**Kick-off: mobile laser cladding robot**

Repair shops that look after mine, press and hydraulic gear often can't bring a worn shaft or housing to a cladding cell. We will build a cell that goes to the work: a hand-pushed cart with a six-axis arm and cladding head, carrying its own laser, cooling, powder supply and controls.

- **Volume and cost:** 40 carts a year. Works cost is at most €90,000 each, and tooling at most €60,000 in all. Arm and head are our own build; laser, cooling and drive components may be bought.
- **Moving:** two people push it over level concrete. Ready for work it weighs at most 1.2 t. Without the arm it stays within 2.3 × 1.6 m over everything that sticks out, however the wheels stand.
- **Reach:** the nozzle works 1.5 m beyond the cart's front, on surfaces 0.6 to 1.2 m above the floor. The cart must not tip, not even in an emergency stop.
- **Load:** 20 kg on a tool flange to ISO 9409-1-50-4-M6, so that customers can fit other tools.
- **Process:** tracks 2 to 4 mm wide, and 10 to 70 g/min of iron or nickel powder. It runs for an hour at the highest rate without refilling. The powder vessel sees up to 4 bar of argon, which arrives by a 6 mm hose.
- **Supply:** 400 V three-phase from a 63 A IEC 60309 plug, 24 kW in all.
- **Surroundings:** 10 to 35 °C, with conductive metal dust in the air and powder spilt at every refill. Neither may reach live parts.
- **Safety:** one stop button takes away motion, beam and powder through two channels, and a welded contact bars the restart. Nobody opens a live compartment.
- **Upkeep:** whatever shields the optics from spatter is changed at the machine, without tools.

Choice of processes and suppliers is open.

The designer's answer:

## What the brief comes down to

Three demands pull against each other: a long arm, a narrow cart and a stop that must not tip it. The worst case is 20 kg at full stretch, ahead or to the side, with all axes braking at once. The second problem is conductive powder beside 400 V. The third is the tooling limit: €60,000 rules out moulds and dies for a set of large pieces.

## Arm in front, weight behind

The waist stands 555 mm ahead of the cart's middle, and a cabinet at the rear holds chiller and laser. With the waist in the middle, the nozzle would reach 1.2 m past the front instead of 1.75 m, and the brief wants 1.5 m.

The heavy boxes then act as ballast. About the front axle, chiller and laser alone give 150 kg × 1.49 m + 80 kg × 1.40 m, or 3.3 kN m. The payload, with its centre 0.42 m past the wrist, pulls with 20 kg × 1.90 m, or 0.37 kN m, and the arm's links with an estimated 0.42 kN m. With the arm stretched to the laser's side, the two boxes still give 0.9 kN m against about 0.6 kN m.

The stop is harder than the standing load. Outriggers would help, but only if somebody winds them down each time. Instead, the brakes are weak enough to slip: 10 N m on the J1 and J2 motors and 5 N m on J3. At the shoulder that is 10 × 161 = 1,610 N m, which still holds the arm. I estimate a margin against tipping of 1.5 at full reach and 1.14 with the stretched arm raised. Both must be tested, and nobody may fit stronger brakes later. A brake can grip 14% above its rating, so the cart does need outriggers, within the 2.3 × 1.6 m and with switches that bar the drives until they bear; their reach has to be worked out.

Two rigid casters in front and two braked swivel casters behind are rated at 500 kg each, so three would carry the cart. At a rolling resistance of 2%, 950 kg needs about 190 N of push. Two people who lean on the cabinet can neither steer the cart nor hold it back, so each has an upright handle at a rear corner, 1.0 to 1.3 m above the floor.

## A frame that needs no large milling machine

The chassis is sawn S235 box section under a 3 mm floor, with laser-cut skins of 2 mm. Machining the whole welded frame would give the arm a flat seat, but needs a machine that takes a 2 m frame. So a 440 × 390 × 27 mm plate is machined by itself and bolted on after welding and coating, over shims on four posts. The foot's M16 screws stand over the posts, on 290 mm centres. The shoulder's peak torque alone loads each with 3,060 / (2 × 0.29) = 5.3 kN.

## Six axes

The links are 780 mm and 885 mm long, with a 195 mm offset at the elbow. The wrist centre reaches 140 + 780 + 906 = 1,826 mm from the waist axis.

- **J1** carries no gravity load on a level floor. With an estimated 180 kg m² at full stretch, 980 N m reaches 94°/s in 0.3 s. A coaxial motor would block the cables' way, so the motor stands beside a hollow reducer and drives it by 24:101 spur gears.
- **J2** holds 20 kg × 9.81 × 2.11 m = 414 N m, plus about 0.6 kN m of arm. It is rated at 1,225 N m.
- **J3** needs about 0.45 kN m by estimate, and has 600 N m.
- **J4** gives 82 N m through a hollow strain wave reducer. Its crossed roller bearing takes 580 N m, against an estimated 260 N m.
- **J5** gives 85 N m. Of the motors, J4 sets the limit: the centre of a 20 kg tool may lie 82 / 196 = 0.42 m from the wrist centre.
- **J6** gives 29 N m, which allows 0.15 m off its axis. Its bearing also takes the tool's bending moment, about 74 N m with the centre at 0.42 m. The catalogue allows this size about 64 N m, and the next size, 93 mm across, would foul the fork's 92 mm gap. So the centre of a 20 kg tool must stay within 0.30 m of the wrist centre, which gives 196 × (0.30 − 0.04) = 51 N m; the sums at 0.42 m err on the safe side.

J1 to J3 use cycloidal reducers with their own main bearings. All six motors are servos with brake and multi-turn encoder.

A crash at the waist meets a Ø25 mm pin of C45. At 3,500 N m it sees 20 kN on a 47 mm lever, or about 360 MPa over its plastic section. It bends before the reducer is harmed, and is renewed.

## Castings from sand, covers from powder

Welded links would need jigs and stress relief, and permanent moulds would use up the tooling money. Base and turret are therefore sand-cast ductile iron; upper arm, elbow and forearm are sand-cast A356. This asks for draft, cored rooms and machining stock on the joint faces.

The upper arm is a closed box of 186 × 68 mm with 10 mm walls. The shoulder's peak torque bends it with about 16 MPa. The wrist is milled from 6061, since small blocks need no pattern.

Injection moulds for six of the arm's covers would break the €60,000 limit, so these are sintered in PA12 with 2.5 to 3 mm walls. Gears are hobbed from 42CrMo4 and induction hardened.

## Laser, spot and powder

A 4 kW laser draws 12 kW, and its chiller 5 kW. At the same efficiency a 6 kW laser would draw 18 kW and its chiller about 7.5 kW, which passes 24 kW before the arm moves. The chiller removes 12 kW; the laser rejects 8 kW.

Lenses of 100 and 250 mm focal length image the 0.6 mm fibre at 1.5 mm, 3 mm under the nozzle. At the work, 19 mm further on, the beam has widened to 1.5 + 2 × 0.04 × 19 = 3.0 mm. Another stand-off would miss the point where the powder jets meet, so two more barrels in the box shift the focus instead. The one 12.5 mm shorter gives 1.5 + 2 × 0.04 × 6.5 = 2.0 mm, the one 12.5 mm longer 1.5 + 2 × 0.04 × 31.5 = 4.0 mm. The controller keeps a tool length for each.

A disc with a groove of 6 × 1 mm on a 50 mm radius meters 1.9 cm³ a turn. At 4.4 g/cm³ that is 8 to 83 g/min from 1 to 10 rpm. The hopper holds about 1.28 l, or 5.6 kg. Its aluminium tube sees 0.4 × 46 / 4 = 4.6 MPa at 4 bar. It hides the powder level, which clear acrylic would show, but acrylic bursts into shards.

The nozzle is water-cooled copper, for its conductivity. The cover window sits in a drawer held by one thumb screw.

## Keeping powder from 400 V

A feeder inside the cabinet would spill onto the switchgear. It hangs instead in a sheet-metal well, welded tight under the roof and open only to the outside. Shelf and bulkhead part the chiller's air from the electrical bays, and filtered fans keep those bays slightly above room pressure.

## Cables and hoses

Three cables rise through the waist's 40 mm bore. They hang in a loop in the pedestal, so the waist twists 1 m of their length.

The fibre can't follow them: it needs 150 mm bends, and the upper arm is 68 mm deep. Fibre, water, gas and powder run outside in a Ø28 mm jointed sleeve that locks at that radius. A spring retractor holds it clear of the wrist.

## Stop circuit and locked doors

A two-channel relay with an expansion block opens the laser's interlock, the drives' torque-off inputs, the supplies of brakes and feeder, and both contactor coils. Feedback contacts lie in series with the reset button. Guard locks hold the two doors with live parts behind them until the isolator is off. The vented door shuts on a magnet that stands 7 mm behind the door's rim, so a steel keeper welded into the door reaches back to it.

## Building and servicing it

The frame is welded and coated first. The arm's plate and the casters follow, then the drives through the front door, and laser, chiller and switchgear from the rear. The arm is built aside from the waist outward, its wrist on the bench, and hoisted onto two dowels. The head comes next; doors and outer panels close the cart, and the push handles go on with the rear panel's upper screws. The feeder lifts out on its own plate to be cleaned.

## Check against the brief

- **Cost and tooling:** not costed; both must be priced for 40 carts a year before release. Sand patterns, printed covers and the separate arm plate serve both aims.
- **Size:** met, 2.02 × 1.41 m with the brake pedals at their widest. The push handles end 39 mm short of the pedals.
- **Mass:** met by estimate, 950 kg, which leaves 250 kg for outriggers; to be weighed.
- **Pushing:** to be tested, with one person at each rear handle.
- **Reach:** met, 1.75 m at the worst height.
- **Tipping:** met at rest, missed in an emergency stop: a brake that grips 14% above its rating uses up the margin of 1.14. The outriggers' reach has to be worked out, and the stop tested with them. The model that follows lacks the outriggers, as well as the dust protection and key locks asked for below; all three hold up its release.
- **Payload:** the flange is to the standard, with four M6 threads on a 50 mm circle and a 31.5 mm centring bore. The motors hold the load within the J4 to J6 limits above; J6's bearing holds it at rest with the tool's centre within 0.30 m, and what a sudden stop adds there is to be checked.
- **Tracks:** to be tested at 2, 3 and 4 mm. The spot where the powder jets meet is 2.0, 3.0 or 4.0 mm, depending on the barrel.
- **Powder:** met by calculation, 8 to 83 g/min and 80 minutes at 70 g/min. The 4 bar is to be proof-tested. The argon's 6 mm hose has its push-in fitting in the rear panel.
- **Supply:** the plug is met, about 40 A of 63 A. Laser, chiller and controls take 17.5 kW, which leaves the axes 6.5 kW of the 24 kW. Their motors are rated at 8.5 kW together, so the drives need a common power limit while the laser runs; to be measured.
- **Dust and temperature:** dust is missed. The well keeps spilt powder out, but the fans' G3 mats stop only 80 to 90% of coarse test dust by mass, and the rest blows into the 400 V bays. These need fine filters or a closed heat exchanger, sized for 35 °C; then both are to be tested.
- **Stop:** met in the circuit; to be validated.
- **Live compartments:** missed in part. The rear panel is only screwed on, and a tripped control breaker frees the locked doors. All three need mechanical locks whose key stays trapped until the plug is out, and the drives must discharge themselves before anyone can carry it to a door.
- **Window:** met, no tools.

Weak spots that stay open: the fibre must be ordered for 150 mm bends, tighter than the usual 200 mm, and its maker has to confirm them. With this head J5 keeps within 110°, as the adapter would meet the fork at 113°, and the sleeve limits J4 to 180° and J6 to 90°. The upper arm can reach cabinet and pedestal, so only the controller keeps it off them; the drives need safety-rated position limits as well. Refitting the head may shift the nozzle by some tenths of a millimetre, so its tip must be measured anew each time.

design.py (build123d, millimetres) builds the pieces and their assembly, and ends with product, the parts list, where each made piece names the folder of its shop programs. Part 1 of 7:

FILE: design.py
"""Mobile laser cladding robot: a six-axis arm with a cladding head, on a cart that carries laser, chiller, powder feeder and controls."""

import math
from bisect import bisect
from collections import namedtuple
from functools import cache, wraps
from itertools import accumulate

from build123d import *


IRON, CAST_ALU, ALU, SHEET_ALU = "ductile iron", "aluminium A356", "aluminium 6061-T6", "aluminium 5052-H32"
STEEL, SHEET, GEAR_STEEL, STAINLESS = "mild steel S235", "steel DC01", "alloy steel 42CrMo4", "stainless steel 303"
BLACK, WHITE, ORANGE, WRIST_BLACK, ANODISED = "#333234 paint", "#f6f8fc paint", "#ff6a1a paint", "#2b2b2d paint", "#262628 anodised aluminium"
CLEARANCE = {3: 3.4, 4: 4.5, 5: 5.5, 6: 6.6, 8: 9, 10: 11, 12: 13.5, 16: 17.5}
PITCH = {3: 0.5, 4: 0.7, 5: 0.8, 6: 1, 8: 1.25, 10: 1.5, 12: 1.75, 16: 2}
CAP_HEAD = {3: (5.5, 2.5), 4: (7, 3), 5: (8.5, 4), 6: (10, 5), 8: (13, 6), 10: (16, 8), 12: (18, 10), 16: (24, 14)}  # ISO 4762: across, key
COUNTERBORE = {4: 7.5, 5: 9.5, 6: 11, 8: 14.5, 10: 17.5}
O_GROOVE = {2: (2.8, 1.5), 3: (4, 2.3)}  # face seals by cord: width, depth; 25 and 23% squeeze
LEAD_IN, PLAY, DRAFT = 0.8, 0.05, math.tan(math.radians(1.6))
DOWEL_SLOT = (2, 0.03)  # for one of two dowels far apart: how much longer and wider than the dowel
SLIP_HOLE = {3: 3.02, 5: 5.02}  # for two dowels close together: the oversize reamer for the piece that slips onto them


def ring(pcd, count, start=0, centre=(0, 0)):
    turns = [math.radians(start + 360 * k / count) for k in range(count)]
    return [(centre[0] + pcd / 2 * math.cos(a), centre[1] + pcd / 2 * math.sin(a)) for a in turns]


def grid(us, vs):
    return [(u, v) for u in us for v in vs]


def corners(du, dv, centre=(0, 0)):
    return grid((centre[0] - du / 2, centre[0] + du / 2), (centre[1] - dv / 2, centre[1] + dv / 2))


# Chassis
HALF_L, HALF_W, FRAME_Z, RAIL_H, RAIL_W, FLOOR_T = 960, 600, 188, 70, 50, 3
FLOOR_Z = FRAME_Z + RAIL_H + FLOOR_T
CORNER_W, REAR_CORNER_L, CORNER_R = 120, 200, 16
CASTER_H, CASTER_Y, FRONT_CASTER_X, REAR_CASTER_X, TRAIL, WHEEL_D, WHEEL_W = 178, 540, -897, 880, 45, 150, 48
CASTER_BOLTS, SPARE_PITCH = corners(84, 76), (86, 38)
# Body
# The cut edges of all steel sheet are brushed to a break of 0.2 to 0.5 before bending and coating, and drawn square
SKIN, FRONT_X, SIDE_Y, SKIN_R, DECK_Z, DECK_T = 2, -928, 568, 25, 845, 3
WALL_X, REAR_X, ROOF_Z, HOOD_R, SEAM_X = 17, 935, 1395, 45, -783
WAIST_X, FOOT_PITCH, POST_PITCH, POST_W, ARM_PLATE = -555, 290, 290, 80, (440, 390, 27)
POST_CAP, POST_CAP_SCREWS, SHIM_T, DECK_GAP = (150, 100, 10), ring(114, 2), 1, 3
POSTS, POST_TOP = corners(POST_PITCH, POST_PITCH), DECK_Z - ARM_PLATE[2] - SHIM_T - POST_CAP[2]
ARM_PLATE_SCREWS = [(x + u, y + v) for x, y in POSTS for u, v in POST_CAP_SCREWS]
FOOT_DOWELS, FOOT_DOWEL_DEPTH = ring(324, 2, 90), 14
CROSS_X = (WAIST_X - POST_PITCH / 2, WAIST_X + POST_PITCH / 2, 80, 480)
UPRIGHT_W, UPRIGHT_X, SHELF_Z, SHELF_T = 40, (80, REAR_X - SKIN - 21), 785, 3
INNER_Y = SIDE_Y - SKIN - UPRIGHT_W
BULKHEAD_X, SIDE_INLET, SIDE_INLET_AT = UPRIGHT_X[0] + UPRIGHT_W / 2, (660, 440), (510, 520)
BAY_OUTLET, BAY_OUTLET_AT = (260, 200), (WAIST_X, 630)
CHILLER_FANS, CHILLER_FAN_D, CHILLER_GUARD_SCREWS = grid((-210, 210), [250]), 340, ring(390, 4, 45)  # from the chiller's foot
CHILLER_OUTLETS = [(y, FLOOR_Z + z) for y, z in CHILLER_FANS]
CHILLER_OUTLET_SCREWS = [(y + u, z + v) for y, z in CHILLER_OUTLETS for u, v in CHILLER_GUARD_SCREWS]


def grille_screws(size, at=(0, 0)):
    return corners(size[0] - 60, size[1] + 20, at)


GRILLE_SCREWS = grille_screws(SIDE_INLET, SIDE_INLET_AT) + grille_screws(BAY_OUTLET, BAY_OUTLET_AT)
REAR_SCREW_Z, PUSH_FOOT_T = (320, 660, 1000, 1340), 14
BATTEN, SKIRT_TOP, SKIRT_SEAM_Y = 20, 420, 473
FACE_Y, SKIRT_X = SIDE_Y + BATTEN + SKIN, FRONT_X - BATTEN - SKIN
SKIRT_SCREW_Z = (FLOOR_Z + BATTEN / 2, SKIRT_TOP - BATTEN / 2)
SKIRT_FRONT_Y, SKIRT_CORNER_Y, SKIRT_SIDE_X = (-459, 0, 459), 485, (-670, 4)
# White surround and doors
PAN_T, PAN_DEPTH, SLOPE, SURROUND_X, SURROUND_R = 1.5, FACE_Y - SIDE_Y, 8.5, 18, 55
DOOR_GAP, DOOR_X, DOOR_REAR_X, PIVOT_IN, PIVOT_DEEP, LUG_T, DOOR_SWING = 3, 168, 843, 11, 8.5, 3, 115
DOOR_RIM, REBATE, HINGE_REBATE, DOOR_SEAL, SEAL_LAND = 15, 22, 45, (14, 24), 3  # the seal's width and free height, and its distance from the opening


def sloped(x, z):
    """The point at height z on the sloping edge that leaves the floor at x."""
    return (x + (z - FLOOR_Z) * math.tan(math.radians(SLOPE)), z)


Door = namedtuple("Door", "outline face_y hinge_x catch_x handle lean earth")
BLACK_DOOR = Door([(SEAM_X + DOOR_GAP, 424), (-28, 424), (-28, 810), (SEAM_X + DOOR_GAP, 810)], -SIDE_Y, SEAM_X + DOOR_GAP + PIVOT_IN, -110, (-72, 613), 0, (-690, 470))
VENT_DOOR = Door([sloped(DOOR_X, 301), (DOOR_REAR_X, 301), (DOOR_REAR_X, 771), sloped(DOOR_X, 771)], -FACE_Y, DOOR_REAR_X - PIVOT_IN, 310, (240, 532), 6, (770, 730))
CONTROL_DOOR = Door([sloped(DOOR_X, 801), (DOOR_REAR_X, 801), (DOOR_REAR_X, 1339), sloped(DOOR_X, 1339)], -FACE_Y, DOOR_REAR_X - PIVOT_IN, 400, (316, 1066), 6, (770, 890))
HANDLE_L, HANDLE_PITCH, CATCH_PITCH, CATCH_FACE = 136, 108, 28, 20.5
LOCK_LUG_T, LOCK_SCREWS, STRIKE = 6, ring(54, 2, 0, (0, 40)), (20, 40)
VENT_ROWS, VENT_X, VENT_PITCH, VENT_COUNT = (352, 385, 458, 492, 525, 558, 592), 352, 17.5, 26
SCREEN_CLAMPS = [(-60, 0), (60, 0)]
SCREEN_AT, SCREEN_CUTOUT, BUTTON_Z, BUTTON_X = (673, 1153), (192, 138), 1029, (588, 665, 750)
SURROUND_STUDS = [(875, 350), (875, 1300), sloped(104, 350), sloped(104, 1300)]
# Cabinet front and roof
FANS, FAN_SCREWS, FAN_DEPTH = [(-405, 1254), (-405, 982)], corners(105, 105), 38
WALL_HOLES, PORT_AT, PORT_PLATE = [(420, 1288), (420, 1214)], (268, 923), (270, 955)
TRUNKS, TRUNK_D, SLEEVE_D = grid((70, 130), [975]), 20, 28  # power and signal; the second trunk lies behind the first
PORT_SCREWS = corners(116, 136, PORT_PLATE)
HOPPER_AT, LAMP_AT, LAMP_H, LAMP_SCREWS = (265, -300), (655, -500), 196, corners(48, 22)
# Inside the cart
CHILLER, CHILLER_X, CHILLER_FEET = (660, 900, 470), 596, corners(580, 930)
LASER, LASER_AT, LASER_FEET = (780, 483, 190), (500, 250), corners(700, 505)
GEAR_Y, GEAR_T, GEAR_X, DIN_Z, DIN_SCREW_X = -150, 3, (420, 880), (1240, 1020, 1130), (450, 850)
RAIL_END_X, END_CLAMP_W, TERMINAL_PITCH, TERMINAL_ROW, TERMINAL_STEP = 835, 6, 18, 34, 18
MAIN_BREAKER, BREAKER, CONTACTOR, PLC, RELAY, SUPPLY, GAS_CONTROLLER = (72, 76), (54, 76), (54, 96), (126, 76), (54, 112), (90, 124), (54, 110)  # width, depth
FEEDER_DRIVE = (36, 110)
Module = namedtuple("Module", "x z width depth")


def rail_row(z, **sizes):
    """Devices side by side on one DIN rail, from its rear end."""
    edges = accumulate((width for width, depth in sizes.values()), initial=0)
    return {name: Module(RAIL_END_X - edge - size[0] / 2, z, *size) for (name, size), edge in zip(sizes.items(), edges)}


RAIL_ROWS = [rail_row(DIN_Z[0], main=MAIN_BREAKER, laser=BREAKER, chiller=BREAKER, controls=BREAKER, drives=BREAKER, contactor=CONTACTOR, feeder=FEEDER_DRIVE),
             rail_row(DIN_Z[1], plc=PLC, relay=RELAY, supply=SUPPLY, shield=GAS_CONTROLLER, carrier=GAS_CONTROLLER),
             rail_row(DIN_Z[2], laser_contactor=CONTACTOR, block=RELAY)]
MODULES = RAIL_ROWS[0] | RAIL_ROWS[1] | RAIL_ROWS[2]
SHELF_WAY, SHELF_WAY_AT, EARTH_WAY, EARTH_WAY_D, ROOF_BOW_X, DRIVE_T = (130, 40), (326, -110), (815, -530), 12, 420, 6
LASER_WATER_X, HEAD_WATER_X, CHILLER_SIGNAL_X, CHILLER_POWER_X = (276, 296), (314, 324, 334, 344), 358, 372  # the lines through the shelf
DRIVE_Y = -POST_PITCH / 2 - POST_W / 2 - DRIVE_T
LARGE_DRIVES, SMALL_DRIVES = grid((-635, -555, -475), [530]), grid((-635, -555, -475), [712])
DRIVE_PITCH, CONTROLLER_AT, RESISTOR_AT, TERMINALS_AT = 160, (-270, 712), (-290, 530), (-130, 492)
DRIVE_SCREWS = [c for at in [*LARGE_DRIVES, *SMALL_DRIVES, CONTROLLER_AT, RESISTOR_AT] for c in ring(DRIVE_PITCH, 2, 90, at)] + ring(DRIVE_PITCH, 2, 0, TERMINALS_AT)
ENCODER_SOCKET_Z = 17  # above the middle of each drive
BRAKE_BOARD, BRAKE_BOARD_AT, BRAKE_BOARD_HOLES = (120, 80), (-130, 620), grid((-55, 0, 55), (-35, 35))
BRAKE_CHANNELS, BRAKE_TERMINAL_Y, BRAKE_SUPPLY_AT = (-42, -28, -14, 14, 28, 42), 33, (-54, 0)
MAINS_AT, ARGON_AT, PENDANT_AT, MAINS_SCREWS = (-330, 900), (-230, 900), (-440, 900), corners(90, 90)
ISOLATOR_AT, ISOLATOR_W, ISOLATOR_SCREWS = (-400, 1230), 60, corners(76, 76)
EARTH_STUDS, DRIVE_EARTH, REAR_EARTH = grid((850, 810, 770), [880]), (-715, 455), (-330, 1000)
HARNESS_HOLDER, DECK_HOLDER = (110, 0), (270, 420)  # from the waist axis
# The feeder's well: its inside, and the places of two glands and a socket in its walls
WELL_X, WELL_Y, WELL_Z, WELL_RIM, FEEDER_PLATE_T = (145, 385), (-380, -130), 1085, 12, 3
WELL_GAS, WELL_SOCKET, WELL_POWDER = (-165, 1325), (-340, 1270), (172, 1325)
WELL_AT = (sum(WELL_X) / 2, sum(WELL_Y) / 2)
FEEDER_PLATE, FEEDER_PLATE_SCREWS = (240, 304), corners(160, 284, WELL_AT)
# Powder feeder, from the top of its plate at the hopper's axis below the roof
HOPPER_D, HOPPER_WALL, HOPPER_TOP, LID_D, LID_H, FUNNEL_FLANGE, FUNNEL_D, FUNNEL_Z = 100, 4, 181, 126, 28, 10, 90, -80
TIE_RODS, FUNNEL_SCREWS = ring(112, 4, 12), ring(44, 4, 45)
TRACK_R, BOWL_D, BOWL_BORE, FEEDER_LID_Z, BOWL_Z, DISC_Z, DISC_HUB = 50, 190, 146, -94, -166, -120, 20
GROOVE_W, GROOVE_DEPTH, NIPPLE_D, SPIGOT_D, SHOE_D, SHOE_H = 6, 1, 26, 10, 22, 16
SHOE_BORE_L, SHOE_SPRING_D, SHOE_SPRING_L, SHOE_WIRE = 10, 14, 8, 1
SHOES, SHOE_LUG_T, SHOE_SCREW_X, SHOE_SCREW_L = ring(2 * TRACK_R, 2, 90), 8, 20, 20
SHOE_SCREWS = [(x + SHOE_SCREW_X, y) for x, y in SHOES]
BOWL_FLOOR, COLLAR_D, COLLAR_H, BOWL_SCREW_Z, DRAIN_AT, FILLER_M = 12, 40, 25, -144, (0, -58), 36
DISC_SCREW_Z, GASKET_SQUEEZE, CARRIER_AT, BALANCE_AT, BALANCE_D = -14, 0.4, (TRACK_R, 30), (0, 22), 6
BOWL_SEAL, FUNNEL_SEAL = (152, 3), (60, 3)  # O-rings: bore, cord
FEED_SEAL = (17, 28, 7)  # shaft seal: shaft, bore, width
BOWL_SCREWS, BOWL_DOWELS, BOWL_DOWEL_DEPTH = ring(176, 6), ring(176, 2, 30), 8

# Arm: it points along -x; the upper arm lies on the +y side
SHOULDER = (-140, 408)
UPPER_ARM_L, ELBOW_OFFSET, FOREARM_L = 780, 195, 885
LEAN, DROOP, WRIST_PITCH, FLANGE_ROLL = 2.5, 47.5, 65, 16

# Servo motors with brake and encoder; IEC 60072 flanges
# The brakes of J1 to J3 are set to their torque and no stronger: at that torque they slip in an emergency stop before the cart lifts a wheel, but 14% more uses up the margin, so the cart needs outriggers
Servo = namedtuple("Servo", "name text size pilot pcd bolt flange length shaft reach key grams")
SERVO_130 = Servo("Large servo", "AC servo motor 3 kW 400 V 9.55 N m with 24 V brake of 10 N m and RS-485 absolute encoder", 130, 110, 145, 8, 12, 200, 22, 58, 8, 11500)
SERVO_110 = Servo("Elbow servo", "AC servo motor 1.5 kW 400 V 4.8 N m, 4500 rpm at most, with 24 V brake of 5 N m and RS-485 absolute encoder", 110, 95, 130, 8, 12, 180, 19, 55, 6, 6500)
SERVO_60 = Servo("Wrist servo", "AC servo motor 400 W 400 V 1.27 N m, 6000 rpm at most, with 24 V brake, RS-485 absolute encoder and flying lead", 60, 50, 70, 4, 6, 110, 14, 30, 5, 1700)
SERVO_J6 = Servo("Flange servo", "AC servo motor 200 W 400 V 0.64 N m with 24 V brake, RS-485 absolute encoder and a flat flying lead 10 x 1.2 of twelve cores", 60, 50, 70, 4, 6, 100, 14, 30, 5, 1300)
SERVO_FEED = Servo("Feeder motor", "planetary geared servo motor 24 V 50 W 4 N m with shaft seal, holding brake and encoder", 60, 50, 70, 4, 6, 120, 14, 45, 5, 1400)
LARGE_SEAL, ELBOW_SEAL = (115, 3), (100, 3)  # O-rings under the motors
# Reducers: z = 0 is the face that the case bears on, the output looks along +z; each ring is (diameter, from, to)
Reducer = namedtuple("Reducer", "name text flange pilot output input bore bolts taps ratio grams")
Bolts = namedtuple("Bolts", "m pcd count")
J1 = Reducer("J1 reducer", "hollow cycloidal reducer RV-100C with main bearings, seals and a grease way through its output", (250, 0, 35), (215, -31, 0), (199, -31, 42), (84, -44, 20), 50, Bolts(10, 232, 8), Bolts(12, 142, 8), 36.75, 19500)
J2 = Reducer("J2 reducer", "cycloidal reducer RV-125N-161 with main bearings and seals", (221, 0, 25), (186, -27, 0), (160, -27, 49), (42, -27, 20), 22, Bolts(10, 204, 12), Bolts(12, 112, 8), 161, 13900)
J3 = Reducer("J3 reducer", "cycloidal reducer RV-60N-161 with main bearings and seals", (183, 0, 22), (151, -25, 0), (130, -25, 45), (38, -25, 12), 19, Bolts(8, 168, 12), Bolts(10, 96, 8), 161, 8900)
J4 = Reducer("J4 reducer", "hollow strain wave reducer, size 32, 80:1, with crossed roller bearing for 580 N m", (142, 0, 18), (108, -8, 0), (100, -8, 46), (45, -31, 44), 35, Bolts(5, 132, 12), Bolts(6, 66, 12), 80, 3200)
J5 = Reducer("J5 reducer", "strain wave reducer, size 25, 100:1, with crossed roller bearing and an input shaft in two ball bearings", (107, -10, 0), (86, 0, 17), (62, -6, 22), (14, -30, 16), 0, Bolts(5, 96, 8), Bolts(8, 42, 8), 100, 1700)
J6 = Reducer("J6 reducer", "strain wave reducer CSG-17-80 with crossed roller bearing", (79, 0, 10), (50, -5, 0), (58, 2, 28), (26, -5, 20), 14, Bolts(4, 71, 6), Bolts(5, 44, 4), 80, 680)
J1_SEAL, J4_SEAL = (45, 55, 4), (28, 35, 4)  # shaft seals on the cable tubes: tube, bore, width
# Mastering: each axis has two holes that stand side by side at its zero and take the two pins of a gauge
MARK_D, MARK_DEPTH = 3.5, 4

# Base and turret, from the waist axis at deck height
FOOT_W, FOOT_T, BASE_H, BASE_CEILING, NECK_X, STOP_FACE_X = 350, 25, 150, 125, 205, -141
STOP_R, STOP_D, STOP_Z = 176, 25, (134, 190, 246)  # the pin's tip, the mouth and the floor of its socket
STOP_SLEEVE_D, STOP_DOWEL, STOP_BOSS = 33, (0, 135), (STOP_R - 19, 0)
J2_STOP_Y, J2_STOP_Z, J2_STOP_T, J2_STOP_NOSE, J2_STOP_POST = 68, 285, 17, (-170, 286), (6, 365)  # its foot and the seats of its bumpers
J2_STOP_SCREWS, J2_STOP_DOWEL, J2_STOP_PAD = grid((-98, -32), [J2_STOP_Y]), (-65, J2_STOP_Y), (-42, 140, 46)  # the pad's middle, length and width
FIXTURE_D, BASE_FIXTURE, TURRET_FIXTURE = 8.5, corners(326, 220), [(-70, 108), (70, 108), (-126, -178), (50, -158)]  # holes that hold the castings for milling
STOP_SCREWS, BOX_SCREWS = [(-30, 135), (30, 135)], grid((-51, 51), (25, 105))
BOX_DEPTH, PLUGS, PLUG_D, PLUG_SCREWS = 70, grid((-25, 35), [138]), 38, corners(40, 40)
BATTERY_BOARD, BATTERY_BOARD_AT, BATTERY_BOARD_HOLES, BATTERY_SOCKETS, CELL_AT = (60, 60), (0, 60), corners(50, 50), grid((-11, 0, 11), [22]), (0, -8)
SOCKET_PLATE, SOCKET_PLATE_T, SOCKET_PLATE_SCREWS, SOCKET_EARTH, BASE_EARTH = (-66, 76, 112, 184), 3, grid((-58, 68), (120, 176)), (5, 172), (52, 65)
SOCKET_SCREWS = [(y + u, z + v) for y, z in PLUGS for u, v in PLUG_SCREWS]
TURRET_Z, TURRET_PARTING, MOTOR_PAD_Z, GEAR_ROOM_Z = 188, 275, 290, 260
J1_MODULE, J1_TEETH, J1_GEAR_Z, J1_GEAR_W, J1_GEAR_SCREWS = 2, (24, 101), 232, 20, ring(68, 6)
J1_GREASE, J2_GREASE, J3_GREASE = [(40, 90)], ring(160, 2, 90, SHOULDER), ring(130, 2, 90)
J1_DRAIN, J1_DRAIN_Z, J1_DRAIN_PLUG_Y, DRAIN_D, DRAIN_SEAL = (20, 85), 135, 138, 6, (8, 2)
HARNESS = [(12, (11, -4)), (12, (-1, -11.5)), (20, (-4, 6.5))]  # the three cables in the waist: diameter, place
J1_MOTOR_X = J1_MODULE * sum(J1_TEETH) / 2
SHOULDER_R, J2_MOTOR_Y, J2_CASE_Y = 117, -72, -25
COVER_POSTS, POST_L, COVER_SPLIT = [(-222, -140), (-48, -152), (42, -118)], 160, (116, -84)
BASE_MARK, TURRET_MARKS = (138.5, -1, (0, 140)), [(136.5, -1, (0, 198)), (SHOULDER[1] + SHOULDER_R, -1, (SHOULDER[0], -33))]  # face, way in, place
# Upper arm, from the shoulder axis
ARM_Y, ARM_BACK_Y, ARM_WALL, ARM_EDGE_R, J2_FLOOR_Y, J3_FLOOR_Y = 90, 158, 10, 8, 44, 102
ARM_PARTING, ARM_COVER_Y, ARM_WELL_D, ARM_COVER_D = ARM_Y + ARM_WALL, ARM_BACK_Y + 2, 146, 176
ARM_HUB_R, ARM_HOLES, ARM_HOLE_D = 99, [(89, 227), (97, 402), (81, 574)], 58
ARM_OUTLINE = [(0, 0, ARM_HUB_R), (-207, 300, 400), (-605, 394, 800), (0, UPPER_ARM_L, ARM_HUB_R), (-131, 610, -110), (-791, 398, -800), (-305, 262, -300)]
ARM_PADS, ARM_LUG, ARM_LUG_D, ARM_LUG_L, ARM_SPARE = [((155, 305), 3), ((149, 505), -10)], (38, 142), 54, 30, (93, 128)
ARM_PAD_SCREWS = [c for at, turn in ARM_PADS for c in ring(46, 2, 90 - turn, at)]
ARM_HUBS, ARM_HOLDERS, ARM_EARTH = [(0, 0), (0, UPPER_ARM_L)], ARM_HOLES[::2], (0, -26)
ARM_COVER_SCREWS, CONNECTOR_M = ring(162, 6), 36
ARM_MARKS = [(ARM_HUB_R - 6.5, -1, (0, 24)), (UPPER_ARM_L + ARM_HUB_R, -1, (0, 106))]
# Elbow, from the elbow axis
ELBOW_R, J3_MOTOR_Y, J3_CASE_Y, ELBOW_FRONT_X, J4_PLATE_X, J4_CASE_X, J4_ROOM_X = 112, -20, 35, -212, -220, -252, -244
J4_MODULE, J4_TEETH, J4_GEAR_W, J4_GEAR_Z, J4_HUB, J4_SLANT = 1.5, (30, 44, 42), 10, 3, 9, 205
J4_IDLER_R = J4_MODULE * (J4_TEETH[1] + J4_TEETH[2]) / 2
J4_MOTOR_R = J4_IDLER_R + J4_MODULE * (J4_TEETH[0] + J4_TEETH[1]) / 2
J4_CASE_R, J4_LOBE_R, J4_TUBE_D, J4_IDLER_ROOM, J4_IDLER_BORE = 72, 45, 27, 14.5, 29.99
IDLER_GROOVE = (8, J4_GEAR_Z - 0.1, J4_GEAR_Z + 1)  # for DIN 6799 8: diameter, from, to
J4_CASE_SCREWS = [ring(126, 1, a)[0] for a in (60, 90, 150, -60, -90, -150)]
J4_DOWELS, J4_GREASE = [(-63, 0), (J4_MOTOR_R + 37, 0)], [(J4_MOTOR_R + 14, 0), (J4_IDLER_R + 18, 20)]
J4_DOWEL_DEPTH = 7
J4_LOBE_SCREWS = [(J4_MOTOR_R - 28, 39), (J4_MOTOR_R - 28, -39)]
ELBOW_WINDOW, ELBOW_CONNECTOR, ELBOW_COVER_SCREWS, WEB_Y = (-122, 160), (-150, 200), [(35, 90), (-35, -90), (35, -90)], 22
BRACKET_AT, BRACKET_SCREWS, BUMPER_AT, STOP_T = (-186, 31), [(-16, 28), (16, 28)], (0, 112), 8
STOP_LEG = 70
ELBOW_BOSS = (-122, -2)
ELBOW_LOOP_R = 100  # the harness between upper arm and elbow bends at five diameters
ELBOW_MARK, J4_MARK = (ELBOW_R - 1, -1, (0, 30)), Rot(0, 0, 90 - J4_SLANT) * Pos(J4_CASE_R, 0, 15) * Rot(0, 90, 0)
# Forearm and wrist, from the wrist centre
FORK_X, ROOT_X, FOREARM_BORE, BULKHEAD_T = 213, FOREARM_L + J4_CASE_X - 2, 84, 15
BULKHEAD_BORE, RING_SEAT_D, WASHER_RING_T = 50, 78, 3
J4_FACE_X = FOREARM_L + J4_CASE_X - J4.output[2]
FORK_SCREWS, FORK_FLANGE_X, SCOOP_Y = grid((-24, 7, 38), (-54, 54)), 196, -50
RETRACTOR_X, RETRACTOR_Y, RETRACTOR_PITCH = 450, 85, 110
RETRACTOR_SCREWS = ring(RETRACTOR_PITCH, 2, 0, (RETRACTOR_X, 0))
COLLAR_R, FORK_DOWEL, FORK_WAY, CLIP_POST, WRIST_PLUGS = 78, (-8.5, 54), (-26, 0), (0, 0), grid([-20], (-9, 9))
FOREARM_PADS, CLIP_POST_L, WRIST_PLUG_D = (370, 77), 50, 15
FORK_GAP, FORK_Y, FORK_NEAR_Y, CHEEK_R, J5_MOTOR_X, J5_PLATE_T, BELT_Y, PULLEY_D = 46, 64, -58, 68, 140, 6, 86, 37
FOREARM_MARK, FORK_MARK, BODY_MARKS = (COLLAR_R, -1, (ROOT_X - 10, 0)), (CHEEK_R, -1, (0, -52)), [(64, -1, (0, -38)), (56.5, -1, (-30, 0))]
J5_PLATE_SCREWS, BELT_COVER_SCREWS = corners(24, 76, (J5_MOTOR_X, 0)), [(78, 36), (78, -36), (184, 0)]
SIDE_COVER_SCREWS, WRIST_COVER_SCREWS = grid((102, 130), (39, -39)), ring(84, 5, 36)
BEVEL_X, STEP_X, COVER_BOSSES, COVER_BOSS_D, COVER_BOSS_H = 140, 176, [(-20, -2), (-32, -22)], 18, 2
BEARING_Y, J5_BEARING = -FORK_GAP - 2.3, (40, 62, 12)  # the outer ring of the 6908 floats 0.3 each way
BODY_Y, BODY_X, J6_MOTOR_X, TRUNNION_D, TAIL_SCREWS = 44, 38, -27, 56, [(0, 43), (0, -43)]
TRUNNION_BORE, TRUNNION_COLLAR_D, PULLER_HOLES, J5_SCREW_Y, J6_LEAD_Y = 20, 60, ring(30, 2), 35.7, 33.5
WRIST_COVER_T, COIL_ROOM_D, COIL_ROOM_Z, DRUM_D, DRUM_FLANGE_Z, DRUM_H, FLAT_CABLE, GRIP_X = 12, 56, 9.5, 26, 2.2, 12.7, (10, 1.2), 42
LEAD_GROOVE_W, TONGUE_X, TONGUE_PLAY, SIDE_COVER_T = 11, 57.5, 0.2, 2  # the side cover's tongue roofs the groove for the J6 lead
FLANGE_X, ADAPTER_X, ADAPTER_D = -76, -88, 145
TOOL_SCREWS, TOOL_DOWEL, TOOL_PILOT = ring(50, 4, 45), (25, 0), 31.5  # ISO 9409-1-50-4-M6
BRACKET_T, BRACKET_FOOT_SCREWS = 24, [(0, 22), (0, -22)]
BRACKET_DOWELS = ring(20, 2, 90)
# Head, from the nozzle's tip, z up the beam
NOZZLE_AT, HEAD_TILT = (-442, -283), 11
PLATE_X, PLATE_T, PLATE_Z, SADDLE_Z, SADDLE_X, SPACER_Z = 66, 24, (144, 416), (274, 324), 20, 222
HEAD_PLATE_SCREWS, SADDLE_SCREWS, OPTICS_SCREWS = [(0, 304), (0, 334)], [(-52, 299), (52, 299)], corners(30, 18, (0, 299))
HEAD_PLATE_DOWELS, SADDLE_DOWELS = [(6, 295), (-6, 343)], ring(30, 2, 0, (0, 299))
NOZZLE_TOP, BARREL_TOP, BLOCK_TOP, OPTICS_TOP, COLLIMATOR_TOP, BLOCK_W = 66, 194, 245, 362, 400, 64
BEAM_BORE, LENS_D, LENS_T, RING_M, FOCUS_LENS_Z, COLLIMATOR_LENS_Z, DRAWER_W, DRAWER_H = 25, 30, 6, 32, 242, 330, 36, 11
WINDOW_Z, WINDOW_T, WINDOW_SEAL_H = BARREL_TOP + 3, 4, 3.5
BARREL_SCREWS, COLLIMATOR_SCREWS = corners(46, 26), [(-24, -15), (-24, 15), (13, -17), (13, 17)]
OPTICS_X, WATER_X, WATER_Z, COLLIMATOR_WATER_Z = -BLOCK_W / 2, -24, (253, 226), (303, 378)
BARREL_DOWELS, COLLIMATOR_DOWELS = [(0, 27), (26, 0)], grid([-13], (-18, 18))
BARREL_D, BARREL_FLANGE_D = 43, 74
NOZZLE_ROOM, NOZZLE_SPIGOT, CENTRING_Z = 31, (24.5, 28, 10), 71  # the spigot's neck, head and length
QBH_PORTS, QBH_PORT_Y = grid((-7, 7), [30]), 19
SHIELD_Y, SHIELD_Z, WATER_SEAL, WATER_RECESS = 20, 172, (6, 1.5), 1.15
NOZZLE_FLAT, NOZZLE_PORTS, NOZZLE_CROSS_Y = 12, grid((-10, 10), [55]), -9.5
NOZZLE_SPOT_D, NOZZLE_SPOT_X = 6, 15.5  # the spot face on which the cross hole starts
POWDER_Z, POWDER_R, POWDER_TOP, POWDER_BEND, JET_R, STAND_OFF = 40, 51, 140, 10, 16, 22
JET_D, JET_L, JET_BORE, JET_TUBE_L, TIP_BORE = 3.5, 41, 1.8, 12, 6
DRAWER_SCREW, SPARE_SCREWS, SPLITTER_AT, HEAD_HOLDER = (8, 212), [(-22, 348), (-22, 272)], (45, 346), (80, 310)
BLOCK_SCREW, BLEED_Z, PLATE_SPARES = (-26, 224), 335, grid((-45, 45), [195])
DRAWER_FRONT, DRAWER_FACE_Y, DRAWER_T = (-22, 22, BARREL_TOP - 5, 218), -BLOCK_W / 2 - 0.8, 4  # the gasket is squeezed from 1 to 0.8
SPLITTER, SPLITTER_OUTLETS, SPLITTER_OUTLET_L = (40, 70, 30), corners(22, 15, (0, 15)), 14
# The fibre's way from the sleeve's holder on the bracket to its connector, and the bow that it is clipped to
POST_X, POST_Z, HOLDER_POST_L, HOLDER_H, FIBRE_D, FIBRE_R, FIBRE_SLANT, FIBRE_Y, FIBRE_TOP = 246, 318, 60, 42, 7, 150, 57, 310, 686
BOW_D, BOW_HOLE_D, BOW_R, BOW_BESIDE, BOW_FEET, BOW_DEPTH, BOW_SCREW_Y = 8, 8.5, 24, 10, (365, 400), 25, 57
SLEEVE_Y, BOW_X = BRACKET_T / 2 + HOLDER_POST_L + HOLDER_H, PLATE_X + PLATE_T / 2


# Sketches and features. Sketch coordinates are (y, z) across X, (x, z) across Y and (x, y) across Z.
WAY = {"+X": Vector(1, 0, 0), "-X": Vector(-1, 0, 0), "+Y": Vector(0, 1, 0), "-Y": Vector(0, -1, 0), "+Z": Vector(0, 0, 1), "-Z": Vector(0, 0, -1)}
CENTRE = [(0, 0)]


def across(axis, at):
    return {"X": Plane.YZ.offset(at), "Y": Plane.XZ.offset(-at), "Z": Plane.XY.offset(at)}[axis]


def rect(u0, u1, v0, v1, r=0):
    return boxes(abs(u1 - u0), abs(v1 - v0), [((u0 + u1) / 2, (v0 + v1) / 2)], r)


def boxes(w, h, at=CENTRE, r=0, turn=0):
    with BuildSketch() as s:
        with Locations(*at):
            RectangleRounded(w, h, r, rotation=turn) if r else Rectangle(w, h, rotation=turn)
    return s.sketch


def discs(d, at=CENTRE):
    with BuildSketch() as s:
        with Locations(*at):
            Circle(d / 2)
    return s.sketch


def slots(length, width, at=CENTRE, turn=0):
    with BuildSketch() as s:
        with Locations(*at):
            SlotOverall(length, width, rotation=turn)
    return s.sketch


def figure(points):
    """A polygon of (u, v) or (u, v, corner radius)."""
    if sum(a[0] * b[1] - a[1] * b[0] for a, b in zip(points, [*points[1:], points[0]])) < 0:
        points = points[::-1]
    with BuildSketch() as s:
        Polygon(*[p[:2] for p in points], align=None)
        for u, v, r in (p for p in points if len(p) > 2):
            fillet(s.vertices().sort_by_distance((u, v, 0))[0], r)
    return s.sketch


def wrap(*circles):
    """A band drawn anticlockwise round circles (u, v, radius); it passes one of negative radius on its outer side."""
    runs = []
    for (u0, v0, r0), (u1, v1, r1) in zip(circles, [*circles[1:], circles[0]]):
        runs.append(math.atan2(v1 - v0, u1 - u0) - math.acos((r0 - r1) / math.hypot(u1 - u0, v1 - v0)))
    at = lambda c, a: (c[0] + c[2] * math.cos(a), c[1] + c[2] * math.sin(a))
    with BuildSketch() as s:
        with BuildLine():
            for k, c in enumerate(circles):
                way = math.copysign(1, c[2])
                sweep_angle = way * (way * (runs[k] - runs[k - 1]) % math.tau)
                ThreePointArc(at(c, runs[k - 1]), at(c, runs[k - 1] + sweep_angle / 2), at(c, runs[k]))
                Line(at(c, runs[k]), at(circles[(k + 1) % len(circles)], runs[k]))
        make_face()
    return s.sketch


def pad(axis, a, b, sketch, mode=Mode.ADD):
    extrude(across(axis, min(a, b)) * sketch, amount=abs(b - a), dir=WAY["+" + axis], mode=mode)


def pocket(axis, a, b, sketch):
    pad(axis, a, b, sketch, Mode.SUBTRACT)


def taper(axis, *sections, mode=Mode.ADD, ruled=True):
    """A loft through (place along the axis, sketch)."""
    loft([(across(axis, at) * sketch).face() for at, sketch in sections], ruled=ruled, mode=mode)


def cone(axis, a, da, b, db, at=CENTRE, mode=Mode.ADD):
    way = WAY["+" + axis] * (1 if b > a else -1)
    add([Solid.make_cone(da / 2, db / 2, abs(b - a), Plane(across(axis, a).from_local_coords(p), z_dir=way)) for p in at], mode=mode)


def turned(*profile, mode=Mode.ADD):
    """A body of revolution about Z through (diameter, z)."""
    revolve(Plane.XZ * figure([(d / 2, *rest) for d, *rest in profile]), Axis.Z, mode=mode)


def drill(axis, a, b, d, at=CENTRE):
    pocket(axis, a, b, discs(d, at))


def drilled(d, length):
    """What a twist drill takes out: its full diameter begins at z = 0."""
    with BuildPart() as p:
        turned((0, -0.3 * d), (d, 0), (d, length), (0, length))
    return p.part


def clear(axis, head, far, m, at, sunk=False):
    """Clearance holes for screws whose heads lie on the side of head, with counterbores if sunk."""
    drill(axis, head, far, CLEARANCE[m], at)
    if sunk:
        drill(axis, head, head + math.copysign(m + 0.5, far - head), COUNTERBORE[m], at)


def tap(axis, face, depth, m, at):
    """Blind threads, drilled three pitches deeper; depth has the sign of its way along the axis."""
    drill(axis, face, face + depth, m, at)
    drill(axis, face, face + depth + math.copysign(3 * PITCH[m], depth), round(m - PITCH[m] + 0.001, 1), at)


def seat(axis, face, floor, d, at=CENTRE):
    """An H7 bore for a pilot or bearing, with its lead-in."""
    drill(axis, face, floor, d, at)
    cone(axis, face, d + 2 * LEAD_IN, face + math.copysign(LEAD_IN, floor - face), d, at, Mode.SUBTRACT)


def dowel_seats(face, floor, d, pair):
    """For two dowels along Z: a slot for the first, which only clocks the piece, points at a reamed hole for the second, which locates it."""
    (x0, y0), (x1, y1) = pair
    pocket("Z", face, floor, slots(d + DOWEL_SLOT[0], d + DOWEL_SLOT[1], pair[:1], math.degrees(math.atan2(y1 - y0, x1 - x0))))
    drill("Z", face, floor, d, pair[1:])


def o_groove(way, face, bore, cord, at=CENTRE):
    """The groove for an O-ring in a face that looks that way."""
    width, depth = O_GROOVE[cord]
    pocket(way[1], face, face - depth * sum(WAY[way]), discs(bore + 2 * width, at) - discs(bore, at))


def zero_mark(axis, face, inward, at):
    """A mastering hole in a face that may be rounded or drafted; inward is 1 or -1 along the axis."""
    drill(axis, face - 2 * inward, face + MARK_DEPTH * inward, MARK_D, [at])


def blend(part, r, where=lambda point: True):
    """Fillets the inside corners of a casting."""
    faces, hollow = {}, []
    for face in part.faces():
        for edge in face.edges():
            faces.setdefault(edge, []).append(face)
    for edge, pair in faces.items():
        step = pair[0].normal_at(edge @ 0.5) - pair[-1].normal_at(edge @ 0.5)
        if step.length > 0.1 and where(edge @ 0.5) and part.is_inside(edge @ 0.5 + step * 0.2):
            hollow.append(edge)
    fillet(hollow, r)


def box_tube(w, h, wall, length, r=0):
    """Hollow section along z from 0, w along x."""
    r = r or 2 * wall
    pad("Z", 0, length, boxes(w, h, r=r))
    pocket("Z", 0, length, boxes(w - 2 * wall, h - 2 * wall, r=r - wall))


def flange(p, q, out, up, t, leg):
    """A square bend of radius t along the edge from p to q of a sheet's outer face."""
    with BuildSketch() as s:
        add(figure([(-t, 0), (2 * t, 0, 2 * t), (2 * t, leg), (t, leg), (t, t, t), (-t, t)]))
        add(rect(-t, 0, 0, t), mode=Mode.SUBTRACT)
    extrude(Plane(p, x_dir=out, z_dir=out.cross(up)) * s.sketch, amount=(q - p).length, dir=(q - p).normalized())


def shifted(outline, by):
    """The corners of an anticlockwise outline whose edges have moved outward, each by its own amount."""
    by = by if isinstance(by, list) else [by] * len(outline)
    lines = []
    for a, b, d in zip(outline, [*outline[1:], outline[0]], by):
        nu, nv = (b[1] - a[1]) / math.dist(a, b), (a[0] - b[0]) / math.dist(a, b)
        lines.append((nu, nv, nu * a[0] + nv * a[1] + d))
    return [((c * e - b * f) / (a * e - b * d), (a * f - c * d) / (a * e - b * d)) for (a, b, c), (d, e, f) in zip([lines[-1], *lines], lines)]


def pan_rim(a, b, depth=PAN_DEPTH):
    """The return flange along an edge of a panel whose face lies on y = 0."""
    p, q = Vector(a[0], 0, a[1]), Vector(b[0], 0, b[1])
    flange(p, q, Vector(q.Z - p.Z, 0, p.X - q.X).normalized(), WAY["+Y"], PAN_T, depth)


def door_opening(door, by=0):
    """The opening behind a sealed door, grown all round; the rebate is wider along the hinge."""
    hinge_edge = 3 if door.hinge_x < door.catch_x else 1
    return figure([(*c, 10 + by) for c in shifted(door.outline, [by - (HINGE_REBATE if k == hinge_edge else REBATE) for k in range(4)])])


def bent(route):
    """The straights and arcs along a route of (x, y, z) or (x, y, z, bend radius)."""
    points, edges = [Vector(p[:3]) for p in route], []
    here = points[0]
    for before, corner, after, (*_, r) in zip(points, points[1:], points[2:], route[1:]):
        way_in, way_out = (corner - before).normalized(), (after - corner).normalized()
        back = r * math.tan(math.radians(way_in.get_angle(way_out) / 2))
        edges += [Edge.make_line(here, corner - way_in * back), Edge.make_tangent_arc(corner - way_in * back, way_in, here := corner + way_out * back)]
    return [*edges, Edge.make_line(here, points[-1])]


def spur(module, teeth):
    """Involute teeth of 20 degrees, one of them on +x."""
    pitch = module * teeth / 2
    base, root, tip = pitch * math.cos(math.radians(20)), pitch - 1.25 * module, pitch + module
    involute = lambda r: math.tan(a := math.acos(min(base / r, 1))) - a
    half = lambda r: (math.pi * module / 2 - 0.06 * module) / (2 * pitch) + involute(pitch) - involute(r)
    on = lambda r, a: (r * math.cos(a), r * math.sin(a))
    radii, step = (root, pitch, tip), 2 * math.pi / teeth
    edges = []
    for a in (k * step for k in range(teeth)):
        up, down = [on(r, a - half(r)) for r in radii], [on(r, a + half(r)) for r in radii[::-1]]
        edges += [Edge.make_three_point_arc(*up), Edge.make_line(up[-1], down[0]), Edge.make_three_point_arc(*down), Edge.make_line(down[-1], on(root, a + step - half(root)))]
    return Face(Wire(edges))


def keyway(shaft, key, a, b):
    """DIN 6885 keyway on +x."""
    pocket("Z", a, b, rect(0, shaft / 2 + 0.42 * key, -key / 2, key / 2))


PIECES = {}


def listed(name, part, **facts):
    PIECES[name], part.label = facts, name
    return part

def piece(**facts):
    """Enters what a make_ function builds in the list of pieces, under the function's name."""
    def enter(make):
        folder = make.__name__[5:]
        own = facts if "bought" in facts else {"folder": folder, **facts}
        return cache(wraps(make)(lambda: listed(folder.replace("_", " ").capitalize(), make(), **own)))
    return enter


def thread(male, d, pitch, a, b):
    return {"male": male, "d": d, "pitch": pitch, "from": list(a), "to": list(b)}


# ---------------------------------------------------------------- Chassis
@piece(material=STEEL, finish=BLACK)
def make_front_corner():
    with BuildPart() as p:
        box_tube(CORNER_W, CORNER_W, 5, RAIL_H, CORNER_R)
    return p.part


@piece(material=STEEL, finish=BLACK)
def make_rear_corner():
    with BuildPart() as p:
        box_tube(REAR_CORNER_L, CORNER_W, 5, RAIL_H, CORNER_R)
        drill("Y", -CORNER_W / 2, 5 - CORNER_W / 2, 6, corners(*SPARE_PITCH, (-37, RAIL_H / 2)))  # spare threads
    return p.part


@piece(material=STEEL, finish=BLACK)
def make_side_rail():
    length = 2 * HALF_L - CORNER_W - REAR_CORNER_L
    with BuildPart() as p:
        box_tube(RAIL_W, RAIL_H, 3, length)
        drill("X", RAIL_W / 2, RAIL_W / 2 - 3, 6, corners(*SPARE_PITCH[::-1], (0, 61)))  # spare threads
    return p.part


@piece(material=STEEL, finish=BLACK)
def make_end_rail():
    with BuildPart() as p:
        box_tube(RAIL_W, RAIL_H, 3, 2 * (HALF_W - CORNER_W))
    return p.part


@piece(material=STEEL, finish=BLACK)
def make_cross_member():
    with BuildPart() as p:
        box_tube(RAIL_W, RAIL_H, 3, 2 * (HALF_W - RAIL_W - 2))
    return p.part


@piece(material=STEEL, finish=BLACK)
def make_caster_pad():
    with BuildPart() as p:
        pad("Z", 0, FRAME_Z - CASTER_H, boxes(124, 116, r=12))
        drill("Z", 0, FRAME_Z - CASTER_H, 10, CASTER_BOLTS)
    return p.part


@piece(material=STEEL, finish=BLACK)
def make_floor():
    with BuildPart() as p:
        pad("Z", 0, FLOOR_T, boxes(2 * HALF_L, 2 * HALF_W, r=CORNER_R))
        clear("Z", FLOOR_T, 0, 6, [(CHILLER_X + x, y) for x, y in CHILLER_FEET])
    return p.part


@piece(material=STEEL, finish=BLACK)
def make_pedestal_post():
    with BuildPart() as p:
        box_tube(POST_W, POST_W, 4, POST_TOP - FLOOR_Z)
    return p.part


@piece(material=STEEL, finish=BLACK)
def make_post_cap():  # its top is left bare
    length, width, thick = POST_CAP
    with BuildPart() as p:
        pad("Z", 0, thick, boxes(length, width, r=10))
        drill("Z", 0, thick, 10, POST_CAP_SCREWS)
    return p.part


@piece(material="stainless steel 304", finish="stainless steel")
def make_post_shim():  # picked in steps of 0.1, so that the arm plate lies on all four caps before its screws are tightened
    with BuildPart() as p:
        pad("Z", 0, SHIM_T, boxes(*POST_CAP[:2], r=10))
        clear("Z", SHIM_T, 0, 10, POST_CAP_SCREWS)
    return p.part


@piece(material=STEEL, finish=BLACK)
def make_gusset():
    run, rise, toe = 330, 155, 15
    with BuildPart() as p:
        pad("X", -4, 4, figure([(toe, 0), (run, 0), (run, toe), (toe, rise), (0, rise), (0, toe)]))
    return p.part


@piece(material=STEEL, finish=BLACK)
def make_arm_plate():  # faced on both sides and bolted on after all welding; bare under the foot and on the shims
    length, width, thick = ARM_PLATE
    with BuildPart() as p:
        pad("Z", -thick, 0, boxes(length, width, r=10))
        drill("Z", -thick, 0, 16, corners(FOOT_PITCH, FOOT_PITCH))
        drill("Z", -thick, 0, 10, FOOT_DOWELS)
        clear("Z", 0, -thick, 10, ARM_PLATE_SCREWS, sunk=True)
        tap("Z", 0, -10, 6, [HARNESS_HOLDER])
        drill("Z", -thick, 0, 160)  # way to the waist bolts, and for the cables' loop
    return p.part


@piece(material=STEEL, finish=BLACK)
def make_front_upright():
    with BuildPart() as p:
        box_tube(UPRIGHT_W, UPRIGHT_W, 3, ROOF_Z - SKIN - FLOOR_Z)
    return p.part


@piece(material=STEEL, finish=BLACK)
def make_rear_upright():
    with BuildPart() as p:
        box_tube(UPRIGHT_W, UPRIGHT_W, 3, ROOF_Z - SKIN - FLOOR_Z)
        drill("X", UPRIGHT_W / 2, UPRIGHT_W / 2 - 3, 9, [(0, z - FLOOR_Z) for z in REAR_SCREW_Z])
    return p.part


@piece(material=STEEL, finish=BLACK)
def make_shelf_rail():
    with BuildPart() as p:
        box_tube(UPRIGHT_W, UPRIGHT_W, 3, 2 * INNER_Y)
    return p.part


@piece(material=STEEL, finish=BLACK)
def make_shelf():  # welded tight to walls, rails and bulkhead, it shuts the switchgear off from the chiller's air
    y = SIDE_Y - SKIN
    with BuildPart() as p:
        pad("Z", 0, SHELF_T, rect(UPRIGHT_X[0] - 15, UPRIGHT_X[1] + 15, 2 - INNER_Y, INNER_Y - 2, 5) + rect(BULKHEAD_X + 1, UPRIGHT_X[1] - UPRIGHT_W / 2 - 1, -y, y))
        clear("Z", SHELF_T, 0, 6, [(LASER_AT[0] + x, LASER_AT[1] + y) for x, y in LASER_FEET])
        pocket("Z", 0, SHELF_T, boxes(*SHELF_WAY, [SHELF_WAY_AT], 10))  # under the entry plate
        drill("Z", 0, SHELF_T, EARTH_WAY_D, [EARTH_WAY])  # for the vented door's earth lead
    return p.part


@piece(material="rubber NBR", finish="black rubber")
def make_entry_plate():  # shuts the shelf's way round the chiller's hoses and cables
    lines = {14: LASER_WATER_X, 6: HEAD_WATER_X, 5: [CHILLER_SIGNAL_X], 10: [CHILLER_POWER_X]}
    with BuildPart() as p:
        pad("Z", 0, 3, boxes(SHELF_WAY[0] + 24, SHELF_WAY[1] + 24, [SHELF_WAY_AT], 12))
        for d, places in lines.items():
            drill("Z", 0, 3, d, grid(places, [SHELF_WAY_AT[1]]))
    return p.part


@piece(material=SHEET, finish=BLACK)
def make_bulkhead():  # keeps the chiller's air out of the drives' bay
    y = SIDE_Y - SKIN
    with BuildPart() as p:
        pad("X", 0, SKIN, rect(-y, y, FLOOR_Z, SHELF_Z))
    return p.part


@piece(material=STEEL, finish=BLACK)
def make_switchgear_plate():
    t, (x0, x1) = GEAR_T, GEAR_X
    with BuildPart() as p:
        pad("Y", 0, t, rect(x0, x1, 2 * t, 560))
        flange(Vector(x0, 0, 2 * t), Vector(x1, 0, 2 * t), WAY["-Z"], WAY["+Y"], t, 60)
        clear("Y", 0, t, 5, grid(DIN_SCREW_X, [z - SHELF_Z - SHELF_T for z in DIN_Z]))
    return p.part


@piece(material=STEEL, finish=BLACK)
def make_drive_plate():
    with BuildPart() as p:
        pad("Y", 0, DRIVE_T, rect(-745, -35, 430, 805, 5))
        drill("Y", 0, DRIVE_T, 5, DRIVE_SCREWS)
        drill("Y", 0, DRIVE_T, 3, [(BRAKE_BOARD_AT[0] + x, BRAKE_BOARD_AT[1] + z) for x, z in BRAKE_BOARD_HOLES])
    return p.part


# ---------------------------------------------------------------- Black skin
@piece(material=SHEET, finish=BLACK)
def make_pedestal_front():
    with BuildPart() as p:
        pad("Z", FLOOR_Z, DECK_Z, figure([(SEAM_X, -SIDE_Y), (SEAM_X, SIDE_Y), (FRONT_X, SIDE_Y, SKIN_R), (FRONT_X, -SIDE_Y, SKIN_R)]))
        pocket("Z", FLOOR_Z, DECK_Z, rect(FRONT_X + SKIN, 0, SKIN - SIDE_Y, SIDE_Y - SKIN, SKIN_R - SKIN))
    return p.part


def side_wall():
    pad("Y", 0, SKIN, figure([(SEAM_X, FLOOR_Z), (REAR_X, FLOOR_Z), (REAR_X, ROOF_Z), (WALL_X, ROOF_Z, HOOD_R), (WALL_X, DECK_Z), (SEAM_X, DECK_Z)]))
    clear("Y", 0, SKIN, 6, SURROUND_STUDS)


def near_wall(low, high):
    side_wall()
    pad("Y", 0, SKIN, rect(SEAM_X, REAR_X, low, high), Mode.INTERSECT)
    pocket("Y", 0, SKIN, figure([(*c, 10) for c in shifted(VENT_DOOR.outline, 10)]))
    pocket("Y", 0, SKIN, door_opening(CONTROL_DOOR))  # the door's seal bears on the wall round it


@piece(material=SHEET, finish=BLACK)
def make_near_wall():
    with BuildPart() as p:
        near_wall(FLOOR_Z, DECK_Z)
        pocket("Y", 0, SKIN, figure(shifted(BLACK_DOOR.outline, DOOR_GAP)))
    return p.part


@piece(material=STEEL, finish=BLACK)
def make_door_frame():  # a tray behind the black door, welded shut at its corners: the seal bears on its floor, and its rim carries the hinge pins
    t, back, outline = LUG_T, PAN_DEPTH + LUG_T, shifted(BLACK_DOOR.outline, DOOR_GAP - LUG_T)
    with BuildPart() as p:
        pad("Y", PAN_DEPTH, back, figure(outline) - door_opening(BLACK_DOOR))
        for k, (a, b) in enumerate(zip(outline, [*outline[1:], outline[0]])):
            start, end = Vector(a[0], back, a[1]), Vector(b[0], back, b[1])
            way = (end - start).normalized()
            over = way * 2 * t * (k % 2 == 0)
            flange(start - over, end + over, Vector(way.Z, 0, -way.X), WAY["-Y"], t, back - SKIN)
        drill("Z", outline[0][1] - 2 * t, outline[2][1] + 2 * t, 6.2, [(BLACK_DOOR.hinge_x, PIVOT_DEEP)])
    return p.part


@piece(material=SHEET, finish=BLACK)
def make_cabinet_cheek():
    with BuildPart() as p:
        near_wall(DECK_Z, ROOF_Z)
    return p.part


@piece(material=SHEET, finish=BLACK)
def make_far_wall():
    with BuildPart() as p:
        side_wall()
        pocket("Y", 0, SKIN, boxes(*SIDE_INLET, [SIDE_INLET_AT], 10))  # the chiller's inlet, 0.29 m2
        pocket("Y", 0, SKIN, boxes(*BAY_OUTLET, [BAY_OUTLET_AT], 10))  # the fans' 200 m3/h leave through its mat, which keeps the 400 V bays about 15 Pa above the room
        drill("Y", 0, SKIN, 8.7, GRILLE_SCREWS)  # for clinch nuts
    return p.part


@piece(material=STEEL, finish=BLACK)
def make_deck():
    y, r = SIDE_Y - SKIN, SKIN_R - SKIN
    with BuildPart() as p:
        pad("Z", -DECK_T, 0, figure([(WALL_X + SKIN, -y), (WALL_X + SKIN, y), (FRONT_X + SKIN, y, r), (FRONT_X + SKIN, -y, r)]))
        pocket("Z", -DECK_T, 0, boxes(ARM_PLATE[0] + 2 * DECK_GAP, ARM_PLATE[1] + 2 * DECK_GAP, [(WAIST_X, 0)], 10 + DECK_GAP))
        drill("Z", -DECK_T, 0, 8.7, [(WAIST_X + DECK_HOLDER[0], DECK_HOLDER[1])])  # for a clinch nut
    return p.part


@piece(material=SHEET, finish=BLACK)
def make_hood():
    x, z = WALL_X + SKIN, ROOF_Z - SKIN
    with BuildPart() as p:
        pad("Y", SKIN - SIDE_Y, SIDE_Y - SKIN, figure([(WALL_X, DECK_Z), (x, DECK_Z), (x, z, HOOD_R - SKIN), (REAR_X, z), (REAR_X, ROOF_Z), (WALL_X, ROOF_Z, HOOD_R)]))
        drill("X", WALL_X, x, 114, FANS)
        clear("X", WALL_X, x, 4, [(fy + y, fz + v) for fy, fz in FANS for y, v in FAN_SCREWS] + PORT_SCREWS)
        drill("X", WALL_X, x, 20.5, WALL_HOLES)
        drill("X", WALL_X, x, 32.5, TRUNKS)
        pocket("X", WALL_X, x, boxes(90, 110, [PORT_PLATE], 10))
        pocket("Z", z, ROOF_Z, rect(WELL_X[0] + WELL_RIM, WELL_X[1] - WELL_RIM, WELL_Y[0] + WELL_RIM, WELL_Y[1] - WELL_RIM, 20))  # mouth of the feeder's well
        drill("Z", z, ROOF_Z, 8.7, FEEDER_PLATE_SCREWS)  # for clinch nuts
        clear("Z", z, ROOF_Z, 4, [(LAMP_AT[0] + u, LAMP_AT[1] + v) for u, v in LAMP_SCREWS])
        drill("Z", z, ROOF_Z, 14.5, [LAMP_AT])
    return p.part


# The feeder hangs in a well that is welded tight under the roof and opens only to the outside: no powder, spilt or blown out, gets to the switchgear
@piece(material=SHEET, finish=BLACK)
def make_well_front():
    (x0, x1), (y0, y1), t = WELL_X, WELL_Y, SKIN
    with BuildPart() as p:
        pad("Z", WELL_Z, ROOF_Z - t, figure([(x0 - t, y1 + t), (x0 - t, y0 - t, 2 * t), (x1 + t, y0 - t), (x1 + t, y0), (x0, y0, t), (x0, y1 + t)]))
    return p.part


@piece(material=SHEET, finish=BLACK)
def make_well_back():
    (x0, x1), (y0, y1), t = WELL_X, WELL_Y, SKIN
    with BuildPart() as p:
        pad("Z", WELL_Z, ROOF_Z - t, figure([(x1 + t, y0), (x1 + t, y1 + t, 2 * t), (x0, y1 + t), (x0, y1), (x1, y1, t), (x1, y0)]))
        drill("X", x1, x1 + t, 16.5, [WELL_GAS])
        drill("X", x1, x1 + t, 20.5, [WELL_SOCKET])
        drill("Y", y1, y1 + t, 16.5, [WELL_POWDER])
    return p.part


@piece(material=SHEET, finish=BLACK)
def make_well_floor():
    (x0, x1), (y0, y1), ledge = WELL_X, WELL_Y, 2 * SKIN
    with BuildPart() as p:
        pad("Z", WELL_Z - SKIN, WELL_Z, rect(x0 - ledge, x1 + ledge, y0 - ledge, y1 + ledge, 3))
    return p.part


@piece(material=STEEL, finish=BLACK)
def make_feeder_plate():  # the whole feeder hangs on it, and is lifted out by it to be drained, cleaned or given new shoes
    t, (x, y) = FEEDER_PLATE_T, HOPPER_AT
    with BuildPart() as p:
        pad("Z", 0, t, boxes(*FEEDER_PLATE, [WELL_AT], 10))
        drill("Z", 0, t, FUNNEL_D + 2, [HOPPER_AT])
        clear("Z", 0, t, 5, [(x + u, y + v) for u, v in TIE_RODS])
        clear("Z", t, 0, 6, FEEDER_PLATE_SCREWS)
        pocket("Z", 0, t, slots(80, 5, grid([x], (y + 115, y + 130, y + 145))))  # a leak blows off here
    return p.part


@piece(material=SHEET, finish=BLACK)
def make_rear_panel():
    y = SIDE_Y - SKIN - 1
    with BuildPart() as p:
        pad("X", 0, SKIN, rect(-y, y, FLOOR_Z + 1, ROOF_Z - SKIN - 1, 3))
        clear("X", SKIN, 0, 6, grid((-INNER_Y - UPRIGHT_W / 2, INNER_Y + UPRIGHT_W / 2), REAR_SCREW_Z))
        drill("X", 0, SKIN, CHILLER_FAN_D + 10, CHILLER_OUTLETS)  # the chiller's outlet: 0.14 m2 is open through the guards, about 25 Pa at 0.94 m3/s
        drill("X", 0, SKIN, 8.7, CHILLER_OUTLET_SCREWS)  # for clinch nuts
        drill("X", 0, SKIN, 76, [MAINS_AT])
        clear("X", SKIN, 0, 5, [(MAINS_AT[0] + y, MAINS_AT[1] + z) for y, z in MAINS_SCREWS])
        drill("X", 0, SKIN, 12.5, [ARGON_AT])
        pocket("X", 0, SKIN, boxes(ISOLATOR_W + 1, ISOLATOR_W + 1, [ISOLATOR_AT], 2))
        clear("X", SKIN, 0, 4, [(ISOLATOR_AT[0] + y, ISOLATOR_AT[1] + z) for y, z in ISOLATOR_SCREWS])
        drill("X", 0, SKIN, 32.5, [PENDANT_AT])
        clear("X", SKIN, 0, 6, [REAR_EARTH])  # earth bolt, masked from the coat
    return p.part


@piece(material=SHEET, finish=BLACK)
def make_port_plate():
    y, z = PORT_AT
    with BuildPart() as p:
        pad("X", -SKIN, 0, boxes(136, 156, [PORT_PLATE], 4))
        pocket("X", -SKIN, 0, figure([(y - 24, z - 20, 2), (y + 24, z - 20, 2), (y + 24, z + 32, 23), (y - 24, z + 32, 23)]))
        clear("X", -SKIN, 0, 4, PORT_SCREWS)
    return p.part
